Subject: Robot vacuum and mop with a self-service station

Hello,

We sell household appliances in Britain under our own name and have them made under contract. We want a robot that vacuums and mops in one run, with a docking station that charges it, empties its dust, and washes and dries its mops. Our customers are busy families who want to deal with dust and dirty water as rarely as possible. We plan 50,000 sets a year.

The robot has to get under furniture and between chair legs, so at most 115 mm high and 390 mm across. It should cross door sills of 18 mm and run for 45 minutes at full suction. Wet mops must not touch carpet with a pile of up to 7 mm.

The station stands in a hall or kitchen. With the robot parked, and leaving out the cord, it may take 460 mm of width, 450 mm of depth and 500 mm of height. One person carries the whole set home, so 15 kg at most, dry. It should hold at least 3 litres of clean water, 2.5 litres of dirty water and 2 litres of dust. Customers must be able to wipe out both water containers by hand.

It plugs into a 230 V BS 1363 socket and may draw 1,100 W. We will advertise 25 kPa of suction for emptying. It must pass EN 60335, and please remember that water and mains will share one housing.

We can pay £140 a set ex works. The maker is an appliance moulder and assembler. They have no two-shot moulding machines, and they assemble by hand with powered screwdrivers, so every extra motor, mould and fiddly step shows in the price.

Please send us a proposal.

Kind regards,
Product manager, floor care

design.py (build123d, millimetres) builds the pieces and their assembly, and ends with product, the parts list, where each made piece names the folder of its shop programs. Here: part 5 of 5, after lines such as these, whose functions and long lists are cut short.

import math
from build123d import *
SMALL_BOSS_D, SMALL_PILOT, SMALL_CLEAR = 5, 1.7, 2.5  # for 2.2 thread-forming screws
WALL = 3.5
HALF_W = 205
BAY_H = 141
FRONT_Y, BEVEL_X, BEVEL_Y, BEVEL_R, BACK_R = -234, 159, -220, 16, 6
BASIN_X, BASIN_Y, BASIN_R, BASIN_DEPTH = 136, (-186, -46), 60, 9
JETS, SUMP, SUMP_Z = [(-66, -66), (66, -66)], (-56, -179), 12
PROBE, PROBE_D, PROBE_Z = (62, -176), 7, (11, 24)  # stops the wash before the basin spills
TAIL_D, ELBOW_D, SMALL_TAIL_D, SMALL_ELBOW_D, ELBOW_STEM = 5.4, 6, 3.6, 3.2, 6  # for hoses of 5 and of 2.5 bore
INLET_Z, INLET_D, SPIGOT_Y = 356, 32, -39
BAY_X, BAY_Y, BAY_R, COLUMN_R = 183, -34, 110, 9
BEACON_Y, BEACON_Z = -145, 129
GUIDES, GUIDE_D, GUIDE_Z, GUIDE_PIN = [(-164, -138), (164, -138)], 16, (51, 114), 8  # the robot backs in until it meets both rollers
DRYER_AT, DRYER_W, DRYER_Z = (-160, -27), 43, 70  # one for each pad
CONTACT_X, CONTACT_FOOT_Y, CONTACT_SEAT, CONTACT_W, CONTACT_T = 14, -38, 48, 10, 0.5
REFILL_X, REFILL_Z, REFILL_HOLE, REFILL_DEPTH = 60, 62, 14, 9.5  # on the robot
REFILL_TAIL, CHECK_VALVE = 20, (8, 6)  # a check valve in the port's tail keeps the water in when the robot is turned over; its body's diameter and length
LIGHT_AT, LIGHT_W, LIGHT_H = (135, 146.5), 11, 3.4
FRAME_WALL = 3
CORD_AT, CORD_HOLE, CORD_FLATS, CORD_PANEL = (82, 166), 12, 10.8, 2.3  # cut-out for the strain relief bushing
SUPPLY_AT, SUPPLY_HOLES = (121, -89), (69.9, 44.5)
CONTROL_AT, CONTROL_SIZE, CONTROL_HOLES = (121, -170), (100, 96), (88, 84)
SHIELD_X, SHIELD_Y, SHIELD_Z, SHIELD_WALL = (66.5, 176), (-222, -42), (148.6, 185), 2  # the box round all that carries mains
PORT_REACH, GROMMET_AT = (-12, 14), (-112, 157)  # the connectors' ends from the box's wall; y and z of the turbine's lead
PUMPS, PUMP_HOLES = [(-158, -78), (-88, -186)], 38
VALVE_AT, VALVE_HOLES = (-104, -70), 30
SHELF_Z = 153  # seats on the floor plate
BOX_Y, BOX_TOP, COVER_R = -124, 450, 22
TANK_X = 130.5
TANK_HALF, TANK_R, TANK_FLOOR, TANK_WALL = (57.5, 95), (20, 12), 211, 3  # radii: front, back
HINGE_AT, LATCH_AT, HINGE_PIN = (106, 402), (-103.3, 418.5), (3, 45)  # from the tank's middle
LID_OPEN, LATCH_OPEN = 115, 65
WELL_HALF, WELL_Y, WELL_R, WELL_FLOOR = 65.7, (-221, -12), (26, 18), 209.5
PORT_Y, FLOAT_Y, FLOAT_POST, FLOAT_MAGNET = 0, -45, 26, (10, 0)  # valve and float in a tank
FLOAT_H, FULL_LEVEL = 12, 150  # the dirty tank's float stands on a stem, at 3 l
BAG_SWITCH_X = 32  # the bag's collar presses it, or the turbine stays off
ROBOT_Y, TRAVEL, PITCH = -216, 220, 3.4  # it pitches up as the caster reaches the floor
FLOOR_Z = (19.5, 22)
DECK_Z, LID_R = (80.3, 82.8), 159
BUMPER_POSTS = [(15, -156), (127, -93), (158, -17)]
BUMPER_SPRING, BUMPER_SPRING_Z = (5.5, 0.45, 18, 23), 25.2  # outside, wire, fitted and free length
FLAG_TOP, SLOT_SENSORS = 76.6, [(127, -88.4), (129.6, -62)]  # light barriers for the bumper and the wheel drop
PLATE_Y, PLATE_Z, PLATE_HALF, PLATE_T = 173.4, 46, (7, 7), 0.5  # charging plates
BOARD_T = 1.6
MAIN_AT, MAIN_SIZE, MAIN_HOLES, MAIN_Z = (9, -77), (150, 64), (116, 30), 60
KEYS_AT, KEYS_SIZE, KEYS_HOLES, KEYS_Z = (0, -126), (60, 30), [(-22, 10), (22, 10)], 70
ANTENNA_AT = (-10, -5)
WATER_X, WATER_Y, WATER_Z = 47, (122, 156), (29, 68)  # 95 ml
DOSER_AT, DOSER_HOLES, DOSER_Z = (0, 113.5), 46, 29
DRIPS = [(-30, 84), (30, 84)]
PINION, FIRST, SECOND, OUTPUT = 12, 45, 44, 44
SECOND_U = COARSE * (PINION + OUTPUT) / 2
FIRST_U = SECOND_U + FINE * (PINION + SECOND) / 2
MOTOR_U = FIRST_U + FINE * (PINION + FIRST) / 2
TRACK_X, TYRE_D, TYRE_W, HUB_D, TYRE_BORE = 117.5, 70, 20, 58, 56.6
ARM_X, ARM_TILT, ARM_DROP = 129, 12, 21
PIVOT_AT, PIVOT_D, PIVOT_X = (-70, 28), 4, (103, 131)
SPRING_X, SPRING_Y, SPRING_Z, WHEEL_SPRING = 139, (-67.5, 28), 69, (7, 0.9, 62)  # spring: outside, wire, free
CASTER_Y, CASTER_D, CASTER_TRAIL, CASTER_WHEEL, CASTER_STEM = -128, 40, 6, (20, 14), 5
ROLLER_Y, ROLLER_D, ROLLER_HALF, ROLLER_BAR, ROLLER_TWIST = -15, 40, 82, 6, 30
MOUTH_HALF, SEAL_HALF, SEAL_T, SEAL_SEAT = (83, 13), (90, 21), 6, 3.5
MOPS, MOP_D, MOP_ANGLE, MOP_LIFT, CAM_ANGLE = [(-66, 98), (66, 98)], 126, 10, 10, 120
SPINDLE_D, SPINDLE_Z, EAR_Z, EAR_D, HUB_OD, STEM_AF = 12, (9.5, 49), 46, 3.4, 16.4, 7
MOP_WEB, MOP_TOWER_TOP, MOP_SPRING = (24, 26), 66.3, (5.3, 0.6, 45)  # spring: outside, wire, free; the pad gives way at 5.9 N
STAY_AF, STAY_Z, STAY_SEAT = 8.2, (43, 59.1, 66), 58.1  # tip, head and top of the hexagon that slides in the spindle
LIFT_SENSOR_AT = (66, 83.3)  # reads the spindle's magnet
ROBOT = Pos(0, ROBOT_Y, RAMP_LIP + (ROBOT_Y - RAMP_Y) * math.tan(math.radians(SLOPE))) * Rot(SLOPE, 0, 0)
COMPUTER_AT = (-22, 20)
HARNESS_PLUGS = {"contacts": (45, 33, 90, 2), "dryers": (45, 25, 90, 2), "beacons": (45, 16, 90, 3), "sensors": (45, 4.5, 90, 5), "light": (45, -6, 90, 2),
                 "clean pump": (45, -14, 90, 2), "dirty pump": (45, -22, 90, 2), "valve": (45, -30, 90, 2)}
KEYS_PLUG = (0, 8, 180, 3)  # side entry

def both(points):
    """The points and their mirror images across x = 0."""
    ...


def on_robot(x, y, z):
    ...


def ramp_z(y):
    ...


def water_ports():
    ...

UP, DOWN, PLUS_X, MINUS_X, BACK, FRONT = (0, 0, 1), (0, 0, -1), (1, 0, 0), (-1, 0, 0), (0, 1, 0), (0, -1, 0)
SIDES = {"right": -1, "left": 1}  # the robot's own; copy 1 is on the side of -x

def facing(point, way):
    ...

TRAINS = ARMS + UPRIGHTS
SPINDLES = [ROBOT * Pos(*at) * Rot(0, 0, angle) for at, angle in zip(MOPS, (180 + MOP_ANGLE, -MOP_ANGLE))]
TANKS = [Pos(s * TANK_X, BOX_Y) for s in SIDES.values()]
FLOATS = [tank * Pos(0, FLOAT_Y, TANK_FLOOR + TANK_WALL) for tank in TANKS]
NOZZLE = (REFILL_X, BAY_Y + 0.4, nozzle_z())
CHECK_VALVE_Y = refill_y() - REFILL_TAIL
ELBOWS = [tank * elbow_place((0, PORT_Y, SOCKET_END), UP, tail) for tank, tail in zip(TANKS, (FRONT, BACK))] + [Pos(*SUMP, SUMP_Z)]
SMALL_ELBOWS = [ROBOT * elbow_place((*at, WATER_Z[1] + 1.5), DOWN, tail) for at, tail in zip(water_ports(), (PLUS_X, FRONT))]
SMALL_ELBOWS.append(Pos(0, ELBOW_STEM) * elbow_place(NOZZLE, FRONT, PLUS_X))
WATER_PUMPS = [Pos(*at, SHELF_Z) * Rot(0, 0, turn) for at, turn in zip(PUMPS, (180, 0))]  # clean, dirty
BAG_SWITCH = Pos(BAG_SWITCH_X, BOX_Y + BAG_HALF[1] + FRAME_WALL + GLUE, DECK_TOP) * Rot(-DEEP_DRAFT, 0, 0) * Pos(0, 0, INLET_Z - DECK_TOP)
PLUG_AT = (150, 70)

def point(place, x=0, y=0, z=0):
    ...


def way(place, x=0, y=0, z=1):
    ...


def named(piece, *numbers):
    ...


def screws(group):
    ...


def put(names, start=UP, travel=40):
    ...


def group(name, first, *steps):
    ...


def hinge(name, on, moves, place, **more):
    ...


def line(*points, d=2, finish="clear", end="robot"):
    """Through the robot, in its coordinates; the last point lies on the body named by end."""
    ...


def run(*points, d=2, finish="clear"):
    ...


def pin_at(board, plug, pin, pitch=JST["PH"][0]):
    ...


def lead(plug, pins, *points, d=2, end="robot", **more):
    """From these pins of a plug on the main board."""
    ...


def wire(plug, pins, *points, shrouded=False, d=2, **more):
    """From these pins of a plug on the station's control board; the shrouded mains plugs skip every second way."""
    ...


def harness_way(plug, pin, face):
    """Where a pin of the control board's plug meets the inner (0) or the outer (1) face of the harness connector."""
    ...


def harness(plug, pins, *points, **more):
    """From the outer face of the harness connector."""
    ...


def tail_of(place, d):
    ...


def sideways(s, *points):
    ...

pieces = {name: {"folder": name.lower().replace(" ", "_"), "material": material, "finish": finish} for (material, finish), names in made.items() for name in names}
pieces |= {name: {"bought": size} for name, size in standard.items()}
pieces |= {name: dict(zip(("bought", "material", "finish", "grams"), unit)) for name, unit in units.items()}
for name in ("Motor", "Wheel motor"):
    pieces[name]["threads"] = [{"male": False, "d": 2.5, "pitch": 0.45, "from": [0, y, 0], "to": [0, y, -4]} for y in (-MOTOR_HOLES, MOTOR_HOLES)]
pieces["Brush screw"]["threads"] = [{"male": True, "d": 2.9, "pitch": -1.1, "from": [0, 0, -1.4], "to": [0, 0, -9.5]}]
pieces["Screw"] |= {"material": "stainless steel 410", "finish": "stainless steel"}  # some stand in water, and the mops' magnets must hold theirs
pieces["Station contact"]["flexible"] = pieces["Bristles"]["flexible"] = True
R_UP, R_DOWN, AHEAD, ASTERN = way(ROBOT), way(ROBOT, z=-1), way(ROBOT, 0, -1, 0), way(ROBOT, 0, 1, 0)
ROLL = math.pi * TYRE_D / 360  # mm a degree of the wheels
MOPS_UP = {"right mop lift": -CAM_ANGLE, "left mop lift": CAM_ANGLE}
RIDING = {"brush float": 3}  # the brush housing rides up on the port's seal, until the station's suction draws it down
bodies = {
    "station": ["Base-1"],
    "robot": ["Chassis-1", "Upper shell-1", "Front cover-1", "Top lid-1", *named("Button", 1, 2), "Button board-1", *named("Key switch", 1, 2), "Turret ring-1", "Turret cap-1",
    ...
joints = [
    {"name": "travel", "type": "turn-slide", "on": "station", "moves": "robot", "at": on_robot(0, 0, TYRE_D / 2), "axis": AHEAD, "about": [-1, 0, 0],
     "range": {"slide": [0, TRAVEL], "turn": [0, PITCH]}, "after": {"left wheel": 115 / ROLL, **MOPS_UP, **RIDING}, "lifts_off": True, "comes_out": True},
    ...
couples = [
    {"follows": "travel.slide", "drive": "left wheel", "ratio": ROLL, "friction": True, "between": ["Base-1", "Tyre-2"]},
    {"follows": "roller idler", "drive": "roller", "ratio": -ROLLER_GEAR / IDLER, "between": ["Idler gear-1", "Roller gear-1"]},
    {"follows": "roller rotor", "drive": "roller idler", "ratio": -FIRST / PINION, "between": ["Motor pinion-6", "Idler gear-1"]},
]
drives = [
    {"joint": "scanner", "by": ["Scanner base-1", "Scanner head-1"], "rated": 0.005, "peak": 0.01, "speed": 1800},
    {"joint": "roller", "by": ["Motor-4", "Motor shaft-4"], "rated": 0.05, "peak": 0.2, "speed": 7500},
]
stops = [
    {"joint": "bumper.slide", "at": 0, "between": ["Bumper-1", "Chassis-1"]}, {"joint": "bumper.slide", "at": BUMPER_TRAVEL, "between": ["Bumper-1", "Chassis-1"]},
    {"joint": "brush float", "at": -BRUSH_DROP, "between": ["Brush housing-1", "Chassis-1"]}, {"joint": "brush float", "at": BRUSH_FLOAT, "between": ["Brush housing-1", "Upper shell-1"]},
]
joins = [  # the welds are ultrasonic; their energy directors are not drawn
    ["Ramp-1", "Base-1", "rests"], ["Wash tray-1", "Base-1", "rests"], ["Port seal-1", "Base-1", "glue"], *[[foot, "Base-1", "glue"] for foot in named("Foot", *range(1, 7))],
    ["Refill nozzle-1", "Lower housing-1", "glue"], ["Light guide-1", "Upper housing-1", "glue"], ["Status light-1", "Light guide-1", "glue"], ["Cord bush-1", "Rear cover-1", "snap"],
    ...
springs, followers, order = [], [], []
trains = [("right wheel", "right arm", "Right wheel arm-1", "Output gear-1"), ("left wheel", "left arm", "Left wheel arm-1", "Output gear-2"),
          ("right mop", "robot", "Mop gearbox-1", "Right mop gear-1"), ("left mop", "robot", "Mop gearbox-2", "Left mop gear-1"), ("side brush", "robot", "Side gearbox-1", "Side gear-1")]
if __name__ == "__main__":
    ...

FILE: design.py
    for n, ((name, carrier, case, output), place) in enumerate(zip(trains, TRAINS), 1):
        wheel, mop = n < 3, n in (3, 4)
        motor, shaft = (f"Wheel motor-{n}", f"Wheel motor shaft-{n}") if wheel else (f"Motor-{n - 2}", f"Motor shaft-{n - 2}")
        pinion, first, second, cover = (f"{piece}-{n}" for piece in ("Motor pinion", "First gear", "Second gear", "Gearbox cover"))
        pins, motor_screws = named("Gear pin", 2 * n - 1, 2 * n), named("Motor screw", 2 * n - 1, 2 * n)
        inward, outward = way(place), way(place, z=-1)
        bodies |= {f"{name} rotor": [shaft, pinion], f"{name} first": [first], f"{name} second": [second]}
        joins += [[pinion, shaft, "press"], *[[pin, case, "press"] for pin in pins]]
        drives.append({"joint": name, "by": [motor, shaft], "rated": 0.35 if wheel else 0.25, "peak": 0.9, "speed": 480 if wheel else 1080})
        steps = [put([motor, shaft], outward), put(motor_screws, inward), put(pinion, inward), put(pins, inward), put(first, inward), put(second, inward)]
        if wheel:
            s, side = list(SIDES.values())[n - 1], list(SIDES)[n - 1]
            cover_screws, wheel_screw = named("Small screw", 3 * n - 2, 3 * n - 1, 3 * n), screws("wheels")[n - 1]
            bodies |= {carrier: [case, cover, motor, f"Wheel bush-{n}", f"Pivot rod-{n}", *pins, *motor_screws, *cover_screws], name: [output, f"Wheel-{n}", f"Tyre-{n}", wheel_screw]}
            joints += [hinge(carrier, "robot", carrier, ROBOT * facing((s * sum(PIVOT_X) / 2, *PIVOT_AT), (-1, 0, 0)), range=[0, ARM_DROP], after={"left wheel": 360}, lifted=True), hinge(name, carrier, name, place)]
            stops += [{"joint": carrier, "at": at, "between": [case, "Chassis-1"]} for at in (0, ARM_DROP)]
            joins += [[f"Wheel bush-{n}", case, "press"], [f"Pivot rod-{n}", case, "press"], [f"Tyre-{n}", f"Wheel-{n}", "press"]]
            springs += [{"copy": f"Wheel spring-{n}", "from": [carrier, on_robot(s * SPRING_X, SPRING_Y[0], SPRING_Z)], "to": ["robot", on_robot(s * SPRING_X, SPRING_Y[1], SPRING_Z)]}]
            order.append(group(f"{name} rim", f"Wheel-{n}", put(f"Tyre-{n}", inward)))
            steps += [put(f"Wheel bush-{n}", inward), put(output, inward), put(cover, inward), put(cover_screws, inward), put(f"@{name} rim", outward), put(wheel_screw, outward)]
        elif mop:
            k = n - 2
            spindle, stay, pin, clutch = (f"{piece}-{k}" for piece in ("Mop spindle", "Mop stay", "Clutch pin", "Clutch"))  # the two clutches go in opposite ways up
            magnet, keeper, hand = f"Magnet-{k + 6}", screws("keepers")[k - 1], 1 if k == 2 else -1
            bodies |= {name: [output], f"{name} disc": [spindle, magnet, f"Mop disc-{k}", f"Mop pad-{k}", keeper], f"{name} stay": [stay, pin]}
            joints += [hinge(name, "robot", name, place),
                       {"name": f"{name} lift", "type": "screw", "on": name, "moves": f"{name} disc", "at": point(SPINDLES[k - 1], z=EAR_Z), "axis": R_UP, "pitch": hand * 360 * MOP_LIFT / CAM_ANGLE, "range": sorted([0, hand * CAM_ANGLE])},
                       {"name": f"{name} stay", "type": "slide", "on": f"{name} disc", "moves": f"{name} stay", "at": point(SPINDLES[k - 1], z=EAR_Z), "axis": R_UP, "range": [-MOP_LIFT, 0]}]
            followers.append({"joint": f"{name} stay", "between": [pin, case], "toward": 1})
            joins += [[magnet, spindle, "glue"], [keeper, magnet, "magnet"], [f"Lift sensor-{k}", case, "glue"], [clutch, case, "press"], [pin, stay, "press"], [f"Small elbow-{k}", "Water tank-1", "glue"]]
            joins.append([f"Mop pad-{k}", f"Mop disc-{k}", "glue"])  # only its hook-and-loop tape is glued: the pad peels off
            springs += [{"copy": f"Mop spring-{k}", "from": [f"{name} disc", point(SPINDLES[k - 1], z=MOP_WEB[1])], "to": [f"{name} stay", point(SPINDLES[k - 1], z=STAY_SEAT)]}]
            order.append(group(f"{name} stay", stay, put(pin, outward)))
            order.append(group(f"{name} spindle", output, put(spindle, outward, 60), put(magnet, inward), put(f"Mop spring-{k}", outward), put(f"@{name} stay", outward)))
            order.append(group(f"{name} plate", f"Mop disc-{k}", put(f"Mop pad-{k}", R_DOWN), put(keeper, R_UP)))
            steps += [put(clutch, inward, 60), put(f"@{name} spindle", inward, 70), put(cover, inward), put(f"Lift sensor-{k}", outward)]
        else:
            steps += [put(output, inward), put(cover, inward)]
        joints += [hinge(f"{name} {part}", carrier, f"{name} {part}", place * Pos(u, 0, z)) for part, u, z in (("second", SECOND_U, 12), ("first", FIRST_U, 7), ("rotor", MOTOR_U, 0))]
        couples += [{"follows": f"{name} second", "drive": name, "ratio": -OUTPUT / PINION, "between": [second, output]},
                    {"follows": f"{name} first", "drive": f"{name} second", "ratio": -SECOND / PINION, "between": [first, second]},
                    {"follows": f"{name} rotor", "drive": f"{name} first", "ratio": -FIRST / PINION, "between": [pinion, first]}]
        order.append(group(f"{name} drive", case, *steps))

    # What comes in pairs on the station
    for n, (side, s) in enumerate(SIDES.items(), 1):
        tank, lid, latch, socket = (f"{piece}-{n}" for piece in ("Tank", "Tank lid", "Latch", "Tank socket"))
        kind, valve, place = ("clean", "dirty")[n - 1], ("Outlet valve-1", "Inlet valve-1")[n - 1], TANKS[n - 1]
        runner, *bell = (["Float-1"], ["Float stem-1", "Float-2"])[n - 1]
        bodies |= {f"{kind} lid": [lid, f"Handle strip-{n}", f"Lid seal-{n}", f"Hinge pin-{n + 2}"], f"{kind} latch": [latch], f"{kind} float": [runner, *bell, f"Magnet-{n + 8}"], f"{side} guide": [f"Guide roller-{n}"]}
        joints += [hinge(f"{kind} lid", "station", f"{kind} lid", place * facing((0, *HINGE_AT), (-1, 0, 0)), range=[0, LID_OPEN], after={f"{kind} latch": LATCH_OPEN}, holds_by="hand"),
                   hinge(f"{kind} latch", f"{kind} lid", f"{kind} latch", place * facing((0, *LATCH_AT), (-1, 0, 0)), range=[0, LATCH_OPEN], holds_by=[latch, tank]),
                   {"name": f"{kind} float", "type": "slide", "on": "station", "moves": f"{kind} float", "at": point(FLOATS[n - 1]), "axis": list(UP), "range": [0, FLOAT_POST - TANK_WALL - FLOAT_H], "holds_by": "load"},
                   hinge(f"{side} guide", "station", f"{side} guide", Pos(*GUIDES[n - 1], sum(GUIDE_Z) / 2))]
        joins += [[tank, "Inner frame-1", "rests"], [valve, tank, "glue"], [f"Hinge pin-{n}", tank, "press"], [f"Hinge pin-{n + 2}", lid, "press"], [f"Handle strip-{n}", lid, "weld"],
                  [f"Lid seal-{n}", lid, "press"], [f"Magnet-{n + 8}", runner, "glue"], [socket, "Inner frame-1", "press"], [f"Reed switch-{n}", "Inner frame-1", "glue"],
                  [f"Elbow-{n}", socket, "press"], [f"Hose clip-{n}", socket, "clamp"], [f"Exhaust filter-{n}", "Silencer-1", "glue"],
                  [f"Guide pin-{n}", "Base-1", "press"], [f"Beacon window-{n}", "Lower housing-1", "glue"], [f"Beacon-{n}", f"Beacon window-{n}", "glue"],
                  [f"Charging plate-{n}", "Upper shell-1", "glue"], [f"Key switch-{n}", "Button board-1", "solder"]]
        stops.append({"joint": f"{kind} lid", "at": LID_OPEN, "between": [lid, "Upper housing-1"]})
        x, y = both(BUMPER_POSTS[2:])[n - 1]
        springs.append({"copy": f"Bumper spring-{n}", "from": ["bumper", on_robot(x, y + SMALL_BOSS_D / 2, BUMPER_SPRING_Z)], "to": ["robot", on_robot(x, y + SMALL_BOSS_D / 2 + BUMPER_SPRING[2], BUMPER_SPRING_Z)]})
        order += [group(f"{kind} float", runner, put(f"Magnet-{n + 8}", DOWN)), group(f"{side} beacon", f"Beacon window-{n}", put(f"Beacon-{n}", (0, 1, 0))),
                  group(f"{kind} lid", lid, put(f"Handle strip-{n}"), put(f"Lid seal-{n}", DOWN)),
                  group(f"{kind} tank", tank, put(valve, UP, 220), put(f"@{kind} float", UP, 220), put(f"Washer-{n}", UP, 220), put(screws("floats")[n - 1], UP, 220), *[put(name) for name in bell],
                        put(f"@{kind} lid"), put(f"Hinge pin-{n}", (s, 0, 0), 60), put(latch, (0, -1, 0)), put(f"Hinge pin-{n + 2}", (s, 0, 0), 60))]

    order += [
        group("caster", "Caster fork-1", put("Caster stem-1", R_DOWN), put("Caster wheel-1", R_DOWN), put("Caster axle-1", PLUS_X)),
        group("brush unit", "Brush housing-1", put(["Motor-4", "Motor shaft-4"], MINUS_X, 12), put(named("Motor screw", 11, 12), PLUS_X), put("Motor pinion-6", PLUS_X), put("Idler pin-1", PLUS_X),
              put("Idler gear-1", PLUS_X), put("Roller gear-1", PLUS_X), put("Brush gear cover-1", PLUS_X), put(named("Small screw", 7, 8), PLUS_X), put("Throat sleeve-1", ASTERN),
              put("Intake-1", ASTERN), put("Intake gasket-1", ASTERN)),
        group("guard", "Brush guard-1", put("Guard skirt-1", R_DOWN)),
        group("roller", "Roller bar-1", *[put(f"Roller segment-{k}", MINUS_X, 180) for k in (4, 3, 2, 1)], put("Roller journal-1", MINUS_X), put("Roller cap-1", MINUS_X)),
        group("side brush", "Side brush-1", put(named("Bristles", 1, 2), R_DOWN)),
        group("blower", "Blower-1", put("Blower gasket-1", AHEAD), put("Exhaust foam-1", PLUS_X)),
        group("water tank", "Water tank-1", put("Water tank floor-1", R_DOWN), put(named("Small elbow", 1, 2), R_UP)),
        group("main", "Main board-1", put("Battery socket-1", R_DOWN)),
        group("filter", "Filter-1", put("Filter gasket-1", ASTERN)),
        group("bin lid", "Bin lid-1", put("Bin seal-1", R_DOWN)),
        group("bin", "Bin-1", put("Bin flap-1", R_UP), put("@filter", R_UP, 60), put("@bin lid", R_UP)),
        group("bumper", "Bumper-1", put("Front window-1", AHEAD), put("Side window-1", MINUS_X)),
        group("keys", "Button board-1", put(named("Key switch", 1, 2), R_UP)),
        group("turret", "Turret cap-1", put("Turret disc-1", R_UP)),
        group("lid", "Top lid-1", put(named("Magnet", 4, 5, 6), R_DOWN)),
        group("shell", "Upper shell-1", put(named("Magnet", 1, 2, 3), R_UP), put([*named("Slot sensor", 1, 2, 3, 4), "Antenna-1"], R_DOWN), put(["Rear sensor-1", "Refill valve-1", *named("Charging plate", 1, 2)], ASTERN),
              put("Check valve-1", AHEAD, 15), put(named("Button", 1, 2), R_DOWN), put("@keys", R_DOWN), put(screws("keys"), R_DOWN), put("Turret ring-1", R_UP), put(["Scanner base-1", "Scanner head-1"], R_DOWN),
              put(screws("scanner"), R_DOWN), put("@turret", R_UP), put("Front cover-1", R_UP)),
        group("robot", "Chassis-1", put("@caster", R_DOWN), put("Clip-1", MINUS_X, 12), put([*named("Cliff sensor", 1, 2, 3, 4), "Speaker-1", *named("Wiper", 1, 2), "Balance weight-1"], R_UP, 60), put(named("Long screw", 1, 2), R_UP),
              put("Obstacle sensor-1", AHEAD), put("Wall sensor-1", MINUS_X), put("@brush unit", R_UP, 80), put(named("Washer", 3, 4), R_UP), put(screws("saddles"), R_UP),
              put("@right wheel drive", R_UP, 80), put("Pivot rod-1", MINUS_X, 60),
              put("@left wheel drive", R_UP, 80), put("Pivot rod-2", PLUS_X, 60), put(named("Wheel spring", 1, 2), R_UP), put("@right mop drive", R_UP, 80), put("@left mop drive", R_UP, 80),
              put("@side brush drive", R_UP, 80), put(named("Gearbox screw", *range(1, 10)), R_DOWN), put("@blower", R_UP, 80), put("@water tank", R_UP, 60), put("Dosing pump-1", R_UP, 60),
              put(screws("water"), R_UP, 60), put("@main", R_UP), put(screws("main"), R_UP), put("@bumper", R_UP, 80), put(named("Bumper spring", 1, 2), R_UP, 20),
              put("Bumper strip-1", R_DOWN), put(named("Small screw", *range(9, 15)), R_DOWN), put("@shell", R_UP, 80), put(screws("shell"), R_DOWN, 70), put("Battery-1", R_DOWN, 60),
              put("Bottom cover-1", R_DOWN), put(screws("belly"), R_DOWN), {"put": ["@roller"], "path": [[-5.5, 0, 0], way(ROBOT, z=-50)]}, put("@guard", R_DOWN),
              put("@side brush", R_DOWN), put("Brush screw-1", R_DOWN), put("@right mop plate", R_DOWN), put("@left mop plate", R_DOWN), put("@bin", R_UP, 80), put("@lid", R_UP)),
        group("riser", "Riser-1", put("Riser lid-1", BACK)),
        group("frame", "Inner frame-1", put(named("Tank socket", 1, 2), UP, 200), put(named("Hose clip", 1, 2), DOWN), put(named("Elbow", 1, 2), DOWN), put(named("Reed switch", 1, 2), DOWN),
              put("Bag switch-1", BACK), put("Cover gasket-1"), put("Turbine ring-2", DOWN, 70), put("Turbine-1", DOWN, 70),
              put("Turbine ring-1", DOWN), put("Turbine housing-1", DOWN, 110), put(screws("turbine"), DOWN, 110), put("@riser", BACK)),
        group("floor", "Floor plate-1", put(["Power supply-1", "Control board-1", *named("Water pump", 1, 2), "Diverter valve-1", "Silencer-1"], UP, 60),
              put(screws("supply") + screws("control") + screws("pumps") + screws("silencer"), UP, 110), put(named("Exhaust filter", 1, 2), BACK),
              put(["Mains connector-1", "Harness connector-1", "Grommet-1"], UP, 100), put("Mains cover-1", UP, 100), put(screws("mains cover"), UP, 110)),
        group("bay", "Lower housing-1", put(["Dryer duct-1", "Left dryer duct-1"], UP, 110), put(screws("dryer ducts"), UP, 110), put(named("Dryer", 1, 2), UP, 80), put(screws("dryers"), UP, 80),
              put("Refill nozzle-1", FRONT), put("Small elbow-3", BACK, 8), put("@right beacon"), put("@left beacon")),
        group("base", "Base-1", put("Duct cover-1", DOWN), put(screws("duct"), DOWN), put([*named("Foot", *range(1, 7)), "Elbow-3", "Level probe-1"], DOWN), put(["Port seal-1", "Riser seal-1"]), put(named("Station contact", 1, 2)), put(screws("contacts"), UP, 60),
              put(named("Guide pin", 1, 2)), put(named("Guide roller", 1, 2), UP, 90)),
        {"put": ["Upper housing-1"]}, put("Light guide-1", BACK, 10), put("Status light-1", BACK, 10), {"put": ["@frame"], "path": [[0, 0, -280]]}, put(screws("frame"), DOWN, 260),
        put("@floor", DOWN, 120), put(screws("floor"), DOWN, 90), put("@bay", DOWN, 120), put(screws("bay"), DOWN, 110), put("@base", DOWN, 110), put(screws("base"), DOWN),
        # The harness and the cord are plugged in through the hatch, 28 from the back; the cord slides in its hole until the bush is snapped on
        put("Rear cover-1", BACK), put(screws("hatch"), BACK), put("Cord bush-1", BACK), put("Mains plug-1"), {"put": ["Wash tray-1"], "path": [way(ROBOT, z=12), way(ROBOT, 0, -240, 0)]}, put("Ramp-1"),
        put("Motor filter-1", UP, 160), {"put": ["Dust bag-1"], "path": [[0, -5.5, 0], [0, 0, 160]]}, put("Dust cover-1", UP, 130), put("@clean tank", UP, 220), put("@dirty tank", UP, 220), put("@robot", AHEAD, 250),
    ]

    # Robot's rails: VBAT, 14.4 V, 7 A, from the battery's socket through the main board's fuse and its power switch, a MOSFET that the power key turns on and the processor holds on;
    #   5 V, 2 A, from its TPS5430, which the battery or the charging plates feed, so that a flat robot wakes in the station; 3.3 V, 0.8 A, from its AMS1117;
    #   24 V, 1 A, from the charging plates, through the board's charger, which measures its current.
    # Wheels and mops: a DRV8870 bridge each, limited to 2.2 A; leads "wheel" (motor and encoder, 6 cores) and "mop" (motor, and lift sensor), on XH plugs.
    #   The encoders tell a jammed wheel, the bridges' shunts a jammed mop.
    # Roller (1 A, 3 A jammed, XH), side brush, dosing pump, speaker: an AO3400A and a flyback diode each, on the lead of that name; shunts tell a jammed brush.
    # Blower (2.6 A, 3.2 A on a low pack): its own driver, on VBAT through two XA pins each way, with a PWM core. Scanner: 5 V, a serial core and a PWM core.
    # Cliff, bumper, wheel-drop and wall sensors: processor inputs, on the "sensors" looms; obstacle sensor on "eye" (I2C); docking receiver on "tail"; buttons on "keys".
    # A Linux module on the main board keeps the map, and talks by radio to the app and to the station.
    # Stopping: no brakes and no emergency stop. Either button, a wheel drop, a cliff, a knock or the bumper makes the processor short the motors through their bridges.
    # Station's rails: 230 V, 5 A, from the fused plug through the control board's T6.3 A fuse to the turbine's 16 A relay and the power supply; 24 V, 3 A, from that supply;
    #   5 V and 3.3 V on the board. Pumps and valve: an AO3400A each. Dryers (1.2 A): a BUK9832. Contacts: an AO3401A, on only when the robot is in.
    # Beacons, light, both tanks' reeds, the bag switch and the basin's probe: processor pins. All but the mains leave the box by the harness connector.
    TWO, KEY_PINS = (1, 2), (2, 1, 3)
    keys_y, keys_z = KEYS_AT[1] + KEYS_PLUG[1], KEYS_Z + BOARD_T
    looms = [  # the plugs at their ends and the slack that lets a module come out are not drawn
        lead("left wheel", range(1, 7), (88, -72, 76), (88, -69, 50), (87, -49, 43), (81, -50, 54), (93.2, -55, 56.5), d=3, end="left arm"),  # each hangs in a loop, for the arm's drop
        lead("right wheel", range(1, 7), (-71, -71, 76), (-72, -66, 51), (-76, -53, 45), (-82, -53, 55), (-93.2, -55, 56.5), d=3, end="right arm"),
        lead("roller", TWO, (46, -43, 76), (47, -35, 75), (47, -29, 68), (50, -24.2, 61.5), d=2.6, end="brush housing"),
        lead("side brush", TWO, (-46.8, -110, 77), (-45.8, -117.3, 77.5)),
        lead("blower", range(1, 6), (-63, -83, 77.5), (-86, -84, 77), (-97, -62, 74), (-97, 55, 70), (-90, 72, 62), (-45, 78, 59), (-26.5, 86, 58.8), d=3),
        lead("doser", TWO, (-45, -95, 77), (-62, -88, 78.5), (-88, -88, 78.5), (-101, -62, 77), (-101, -25, 73), (-101, 60, 73), (-86, 112, 58), (-50, 115, 48), (-26, 113.5, 40), (-18, 113.5, 38)),
        lead("scanner", range(1, 5), (5.5, -96, 75), (4, -89.3, 75)),
        lead("keys", KEY_PINS, (-5, -104, 75.5), (0, -108, keys_z + 2.6), (0, keys_y, keys_z + 2.6), (0, keys_y, keys_z), ends=[on_robot(*pin_at(KEYS_AT, KEYS_PLUG, pin), keys_z) for pin in KEY_PINS]),
        lead("speaker", TWO, (31, -106, 74), (39, -113, 64), (46, -123, 42), (48, -125, 33), (48, -125, 27)),
        lead("eye", range(1, 5), (-34, -109, 74), (-35, -118, 68), (-33, -140, 63), (-20, -152, 61), (-10, -153, 60)),
        lead("tail", (1, 2, 3), (60, -45, 77), (70, -42, 78.5), (100, -41, 78.5), (106, -25, 76), (106, 40, 75.5), (94, 70, 75), (84, 110, 74), (60, 142, 77.5), (30, 162, 72), (8, 168, 68)),
        lead("right sensors", (1, 2, 7), (-72, -96, 74), (-96, -92, 72), (-114, -56, 76.5), (-139, -47, 77), (-155, -43, 72), (-157.6, -41, 63)),
        lead("right sensors", (1, 2, 3), (-69, -107, 73), (-73, -125, 60), (-60, -148, 50), (-37, -150, 40), (-33, -149, 34), (-33, -149, 29.7)),
        lead("left sensors", (1, 2, 3), (87, -104, 73), (90, -112, 62), (84, -131, 45), (55, -146, 42), (36, -149, 39), (33, -149, 34), (33, -149, 29.7)),
    ]

    for s, side, first, pin, colour in ((-1, "right", 71, 2, "black"), (1, "left", 89, 1, "red")):
        looms += [
            lead(f"{side} mop", TWO, *sideways(s, (first, -56, 76), (108, -48, 73), (120, -28, 75.5), (120, 50, 75.5), (120, 68, 77.5), (119.8, 79, 77.5))),
            lead(f"{side} mop", (3, 4, 5), *sideways(s, (first, -51, 75), (106, -45, 70), (116, -28, 75.5), (116, 45, 75.5), (98, 72, 68), (82, LIFT_SENSOR_AT[1], 45), (LIFT_SENSOR_AT[0] + 6, LIFT_SENSOR_AT[1], 44))),
            lead(f"{side} sensors", (1, 2, 5), *sideways(s, (first, -94, 76), (108, -88, 76), (SLOT_SENSORS[0][0] - 5, SLOT_SENSORS[0][1], 76.8))),
            lead(f"{side} sensors", (1, 2, 6), *sideways(s, (first, -92, 75), (108, -74, 76), (SLOT_SENSORS[1][0] - 5, SLOT_SENSORS[1][1], 76.8))),
            lead(f"{side} sensors", (1, 2, 4), *sideways(s, (first, -91, 73), (106, -70, 72), (124, -40, 75), (125, 28, 75.5), (140, 45, 75), (158, 40, 62), (161, 29, 42), (160, 26, 34), (160, 26, 29.7))),
            lead("charge", [pin], (73, -46, 75 + s), (100, -43, 74.5 + s), (111, -25, 75.5 + s), (111, 40, 75.5 + s), (98, 72, 74 + s), (89, 105, 66 + s), (80, 135, 55 + s), (52, 160, 48 + s),
                 (s * CONTACT_X + 12, 163, PLATE_Z + s), (s * CONTACT_X, 169, PLATE_Z), (s * CONTACT_X, PLATE_Y, PLATE_Z), d=1.5, colours=[colour]),
        ]
    x, y = (a + b for a, b in zip(MAIN_AT, COMPUTER_AT))
    cables = [line((x, y, MAIN_Z + BOARD_T), (x, y, 67), (x, -26, 67.5), (ANTENNA_AT[0], -14, 77), (*ANTENNA_AT, DECK_Z[0] - 0.5), d=1.1, finish="grey rubber")]

    # In the station's mains box; it is double insulated, with no metal to touch that mains could reach
    mains, (inner, outer) = {"shrouded": True, "d": 4, "colours": ("brown", "blue")}, (SHIELD_Y[1] + reach for reach in PORT_REACH)
    supply_in, supply_out = ((SUPPLY_AT[0] + s * 34.6, SUPPLY_AT[1]) for s in (-1, 1))
    looms += [
        wire("mains", (2, 1), (81, -127, 179), (77, -105, 176), (CORD_AT[0], -68, CORD_AT[1]), (CORD_AT[0], inner, CORD_AT[1]), **mains),
        wire("supply in", (2, 1), (92, -142, 180), (92, -112, 179), (*supply_in, 177), (*supply_in, 163), **mains),
        wire("turbine", (2, 1), (77, -190, 179), (73, -170, 176), (73, -136, 170), (80, *GROMMET_AT), (56, *GROMMET_AT), (55, -98, 152), (43, -90, 147), (7, -122, 147), (5, BOX_Y, 153), **mains),
        wire("supply out", TWO, (154, -119, 179), (*supply_out, 177), (*supply_out, 163), d=3),
    ]
    for k, (plug, (_, y, _, count)) in enumerate(HARNESS_PLUGS.items()):
        pins, x, z = range(1, count + 1), 163.5 + 4 * (k % 2), 169 + 3 * (k // 2)
        ends = [harness_way(plug, pin, 0) for pin in pins]
        middle, _, level = (sum(v) / count for v in zip(*ends))
        looms.append(wire(plug, pins, (x, CONTROL_AT[1] + y + 10, z), (x, -67, z), (middle, -67, level), (middle, inner, level), d=2.6, ends=ends))

    # The harness, outside the box: over its roof to the front, across above the exhaust ducts, and down the hose ways
    reed_y, reed_z = BOX_Y + FLOAT_Y, WELL_FLOOR - FRAME_WALL - 2
    rising = lambda x: [(x, -19, 170), (x, -19, 201)]
    across = lambda x, y: [*rising(x), (80, y, 201), (-70, y, 201)]
    looms += [
        harness("light", TWO, *rising(138), (156, -60, 188), (156, -205, 188), (LIGHT_AT[0], -225.5, 190), (LIGHT_AT[0], -225.5, LIGHT_AT[1]), (LIGHT_AT[0], FRONT_Y + WALL + 3.2, LIGHT_AT[1])),
        harness("dirty pump", TWO, *rising(144), (160, -60, 188), (160, -212, 191), (60, -224, 189), (PUMPS[1][0], -226, 168.5), (PUMPS[1][0], PUMPS[1][1] - 31, 168.5)),
        harness("clean pump", TWO, *across(141, -33), (-130, -30, 201), (PUMPS[0][0], -32, 168.5), (PUMPS[0][0], PUMPS[0][1] + 31, 168.5)),
        harness("valve", TWO, *across(147, -41), (-86, -44, 200), (-86, -66, 176), (VALVE_AT[0] + 10, VALVE_AT[1], 176)),
        harness("sensors", (2, 1), *across(131, -44), (-150, -44, 203), (-150, reed_y, reed_z), (-TANK_X - 11, reed_y, reed_z)),
        harness("sensors", (3, 1), *rising(133), (150, -44, 203), (150, reed_y, reed_z), (TANK_X + 11, reed_y, reed_z)),
        harness("sensors", (4, 1), *rising(135), (45, -22, 201), (38, -14, 340), (BAG_SWITCH_X, -14, INLET_Z), point(BAG_SWITCH, y=6.5)),
        harness("sensors", (5, 1), (130, -17, 160), (118, -16, 156), (118, -16, 8), (116, -70, 6), (*PROBE, 4), (*PROBE, PROBE_Z[0])),
    ]
    for s, pin, colour in ((1, 1, "red"), (-1, 2, "black")):
        down = lambda x, y: [(x + 4, -18, 160), (113, y, 157), (113, y, 128)] if s > 0 else [*across(x, y - 22), (-100, y, 192), (-100, y, 128)]
        looms += [
            harness("contacts", [pin], *down(120, -17), *sideways(s, (98, -23, 80), (70, -26, 58), (44, -24.5, 54), (34, -24.5, 54), (34, -38, 54), (24, -38, 52), (CONTACT_X + 3.5, -37, CONTACT_SEAT + CONTACT_T)), colours=[colour]),
            harness("dryers", TWO, *down(123, -11), *sideways(s, (112, -23, 112), (130, DRYER_AT[1], 92), (-DRYER_AT[0] - 20, DRYER_AT[1], 92))),
            harness("beacons", (pin, 3), *down(127, -14), *sideways(s, (118, -25, 122), (160, -34, 126), (194, -54, 126), (197, -75, 126), (195, -120, 134), ((HALF_W + BAY_X) / 2, BEACON_Y + 4.9, (BEACON_Z + BAY_H) / 2))),
        ]
    cables += [core for loom in looms for core in loom]
    cables.append(run((CORD_AT[0], outer, CORD_AT[1]), (CORD_AT[0], 36, CORD_AT[1]), (100, 36, 10), (PLUG_AT[0], 18, 10), (PLUG_AT[0], PLUG_AT[1] - 20, 10), d=6.8, finish="white rubber"))

    # Hoses of silicone, 2.5 x 4, 5 x 7 and 5 x 8, are drawn from tail to tail, without their lap over the tails, their clips and the tees where they branch
    # Water in the robot: the refill port's check valve to tank, tank to dosing pump, pump to the two drips
    ((out_x, out_y), (in_x, in_y)), over, doser_y, doser_z = water_ports(), WATER_Z[1] + 1.5 + SMALL_ELBOW_D, DOSER_AT[1], DOSER_Z + 21
    to_drip = [(37, 106, 63), (34, DRIPS[1][1], 48), (*DRIPS[1], FLOOR_Z[1] + 8)]
    cables += [line(*points, d=4) for points in (
        [(REFILL_X, CHECK_VALVE_Y - CHECK_VALVE[1] - ELBOW_STEM, REFILL_Z), (REFILL_X, 118, REFILL_Z), (in_x, 118, over), (in_x, in_y - 2.5 * SMALL_ELBOW_D, over)],
        [(out_x + 2.5 * SMALL_ELBOW_D, out_y, over), (-10, out_y, over), (8, doser_y, over), (8, doser_y, doser_z)],
        [(14, doser_y, doser_z), (14, doser_y, 64), *to_drip],
        [(14, doser_y, doser_z), (14, 109, 63), *sideways(-1, *to_drip)])]

    # The station's hoses: clean tank, pump, valve, then the jets or the refill nozzle; sump, pump, dirty tank
    clean, dirty, sump = (tail_of(place, ELBOW_D) for place in ELBOWS)
    (clean_in, clean_out), (dirty_out, dirty_in) = ([point(place, x, 38, 15.5) for x in (6.75, -6.75)] for place in WATER_PUMPS)
    valve_in, jets, refill = ((VALVE_AT[0] + x, VALVE_AT[1] + y, SHELF_Z + 8) for x, y in ((0, -17), (-5, 17), (5, 17)))
    at_y = lambda p, y: (p[0], y, p[2])
    to_jet = [(107, -14, 5), (*JETS[1], 5), (*JETS[1], ramp_z(JETS[1][1]) - BASIN_DEPTH - 11)]
    cables += [
        run(clean, at_y(clean, -180), at_y(clean_in, -180), clean_in, d=7),
        run(clean_out, at_y(clean_out, -164), at_y(valve_in, -164), valve_in, d=7),
        run(jets, (-107, -14, jets[2]), *sideways(-1, *to_jet), d=4),
        run(jets, at_y(jets, -36.5), (-84, -36.5, 193), (80, -36.5, 193), (107, -14, 193), *to_jet, d=4),
        run(refill, at_y(refill, -32), (-78, -32, 193), (70, -32, 193), (100, -11, 193), (100, -11, 135), (100, -28, NOZZLE[2]), tail_of(SMALL_ELBOWS[2], SMALL_ELBOW_D), d=4),
        run(sump, at_y(sump, -145), (-115, -80, sump[2]), (-115, -14, sump[2]), (-115, -14, 190), (dirty_in[0], -92, 190), at_y(dirty_in, -124), dirty_in, d=8),
        run(dirty_out, at_y(dirty_out, -136), (dirty_out[0], -105, 194.3), (dirty_out[0], -43.5, 194.3), (dirty[0], -43.5, 194.3), dirty, d=8),
    ]

    def working(seconds, drive, pitch, turns):
        """The robot that far out of the station, with its scanner and brushes running."""
        move = {"left wheel": drive / ROLL, "right wheel": -drive / ROLL, "caster wheel": drive * TYRE_D / CASTER_WHEEL[0] / ROLL, "travel.turn": pitch}
        move |= {"brush float": 0} if pitch else RIDING
        return {"move": move | {"scanner": 360 * turns, "roller": -540 * turns, "side brush": -240 * turns}, "seconds": seconds, "steady": True}

    show = [
        {"move": {"left mop": -360, "right mop": 360, "scanner": 360}, "seconds": 1, "steady": True},  # the pads are washed
        {"move": {"left mop": CAM_ANGLE - 360, "right mop": 360 - CAM_ANGLE, **MOPS_UP, **RIDING}, "seconds": 0.5},
        working(0.6, 50, 0, 2), working(0.8, 115, PITCH, 3), working(0.8, 115, PITCH, 4), working(0.8, 50, 0, 5), working(0.6, 0, 0, 6),
        {"move": {"brush float": 0, "clean latch": LATCH_OPEN}, "seconds": 0.3}, {"move": {"clean lid": 70}, "seconds": 0.7},
    ]

    product = {
        "name": "Robot vacuum and mop with wash and empty station",
        "yearly": 50000,
        "pieces": pieces,
        "bodies": bodies,
        "joins": joins,
        "joints": joints,
        "stops": stops,
        "couples": couples,
        "followers": followers,
        # The bellows is bonded to the intake too, and folds as the brush housing floats
        "bends": [["Throat sleeve-1", "Intake-1"], *[[name, other] for name in named("Bristles", 1, 2) for other in ("Ramp-1", "Base-1", "Port seal-1")]],
        "drives": drives,
        "springs": springs,
        "cables": cables,
        "order": order,
        "show": show,
        "spec": {"size": [410, None, 450], "grams": 13000, "volts": 230, "watts": 1100,
                 "flows": [{"of": "air", "bar": 0.25, "in": on_robot(0, ROLLER_Y, -SEAL_SEAT - 1), "out": [0, SPIGOT_Y - 3, INLET_Z], "bore": 12}]},
    }
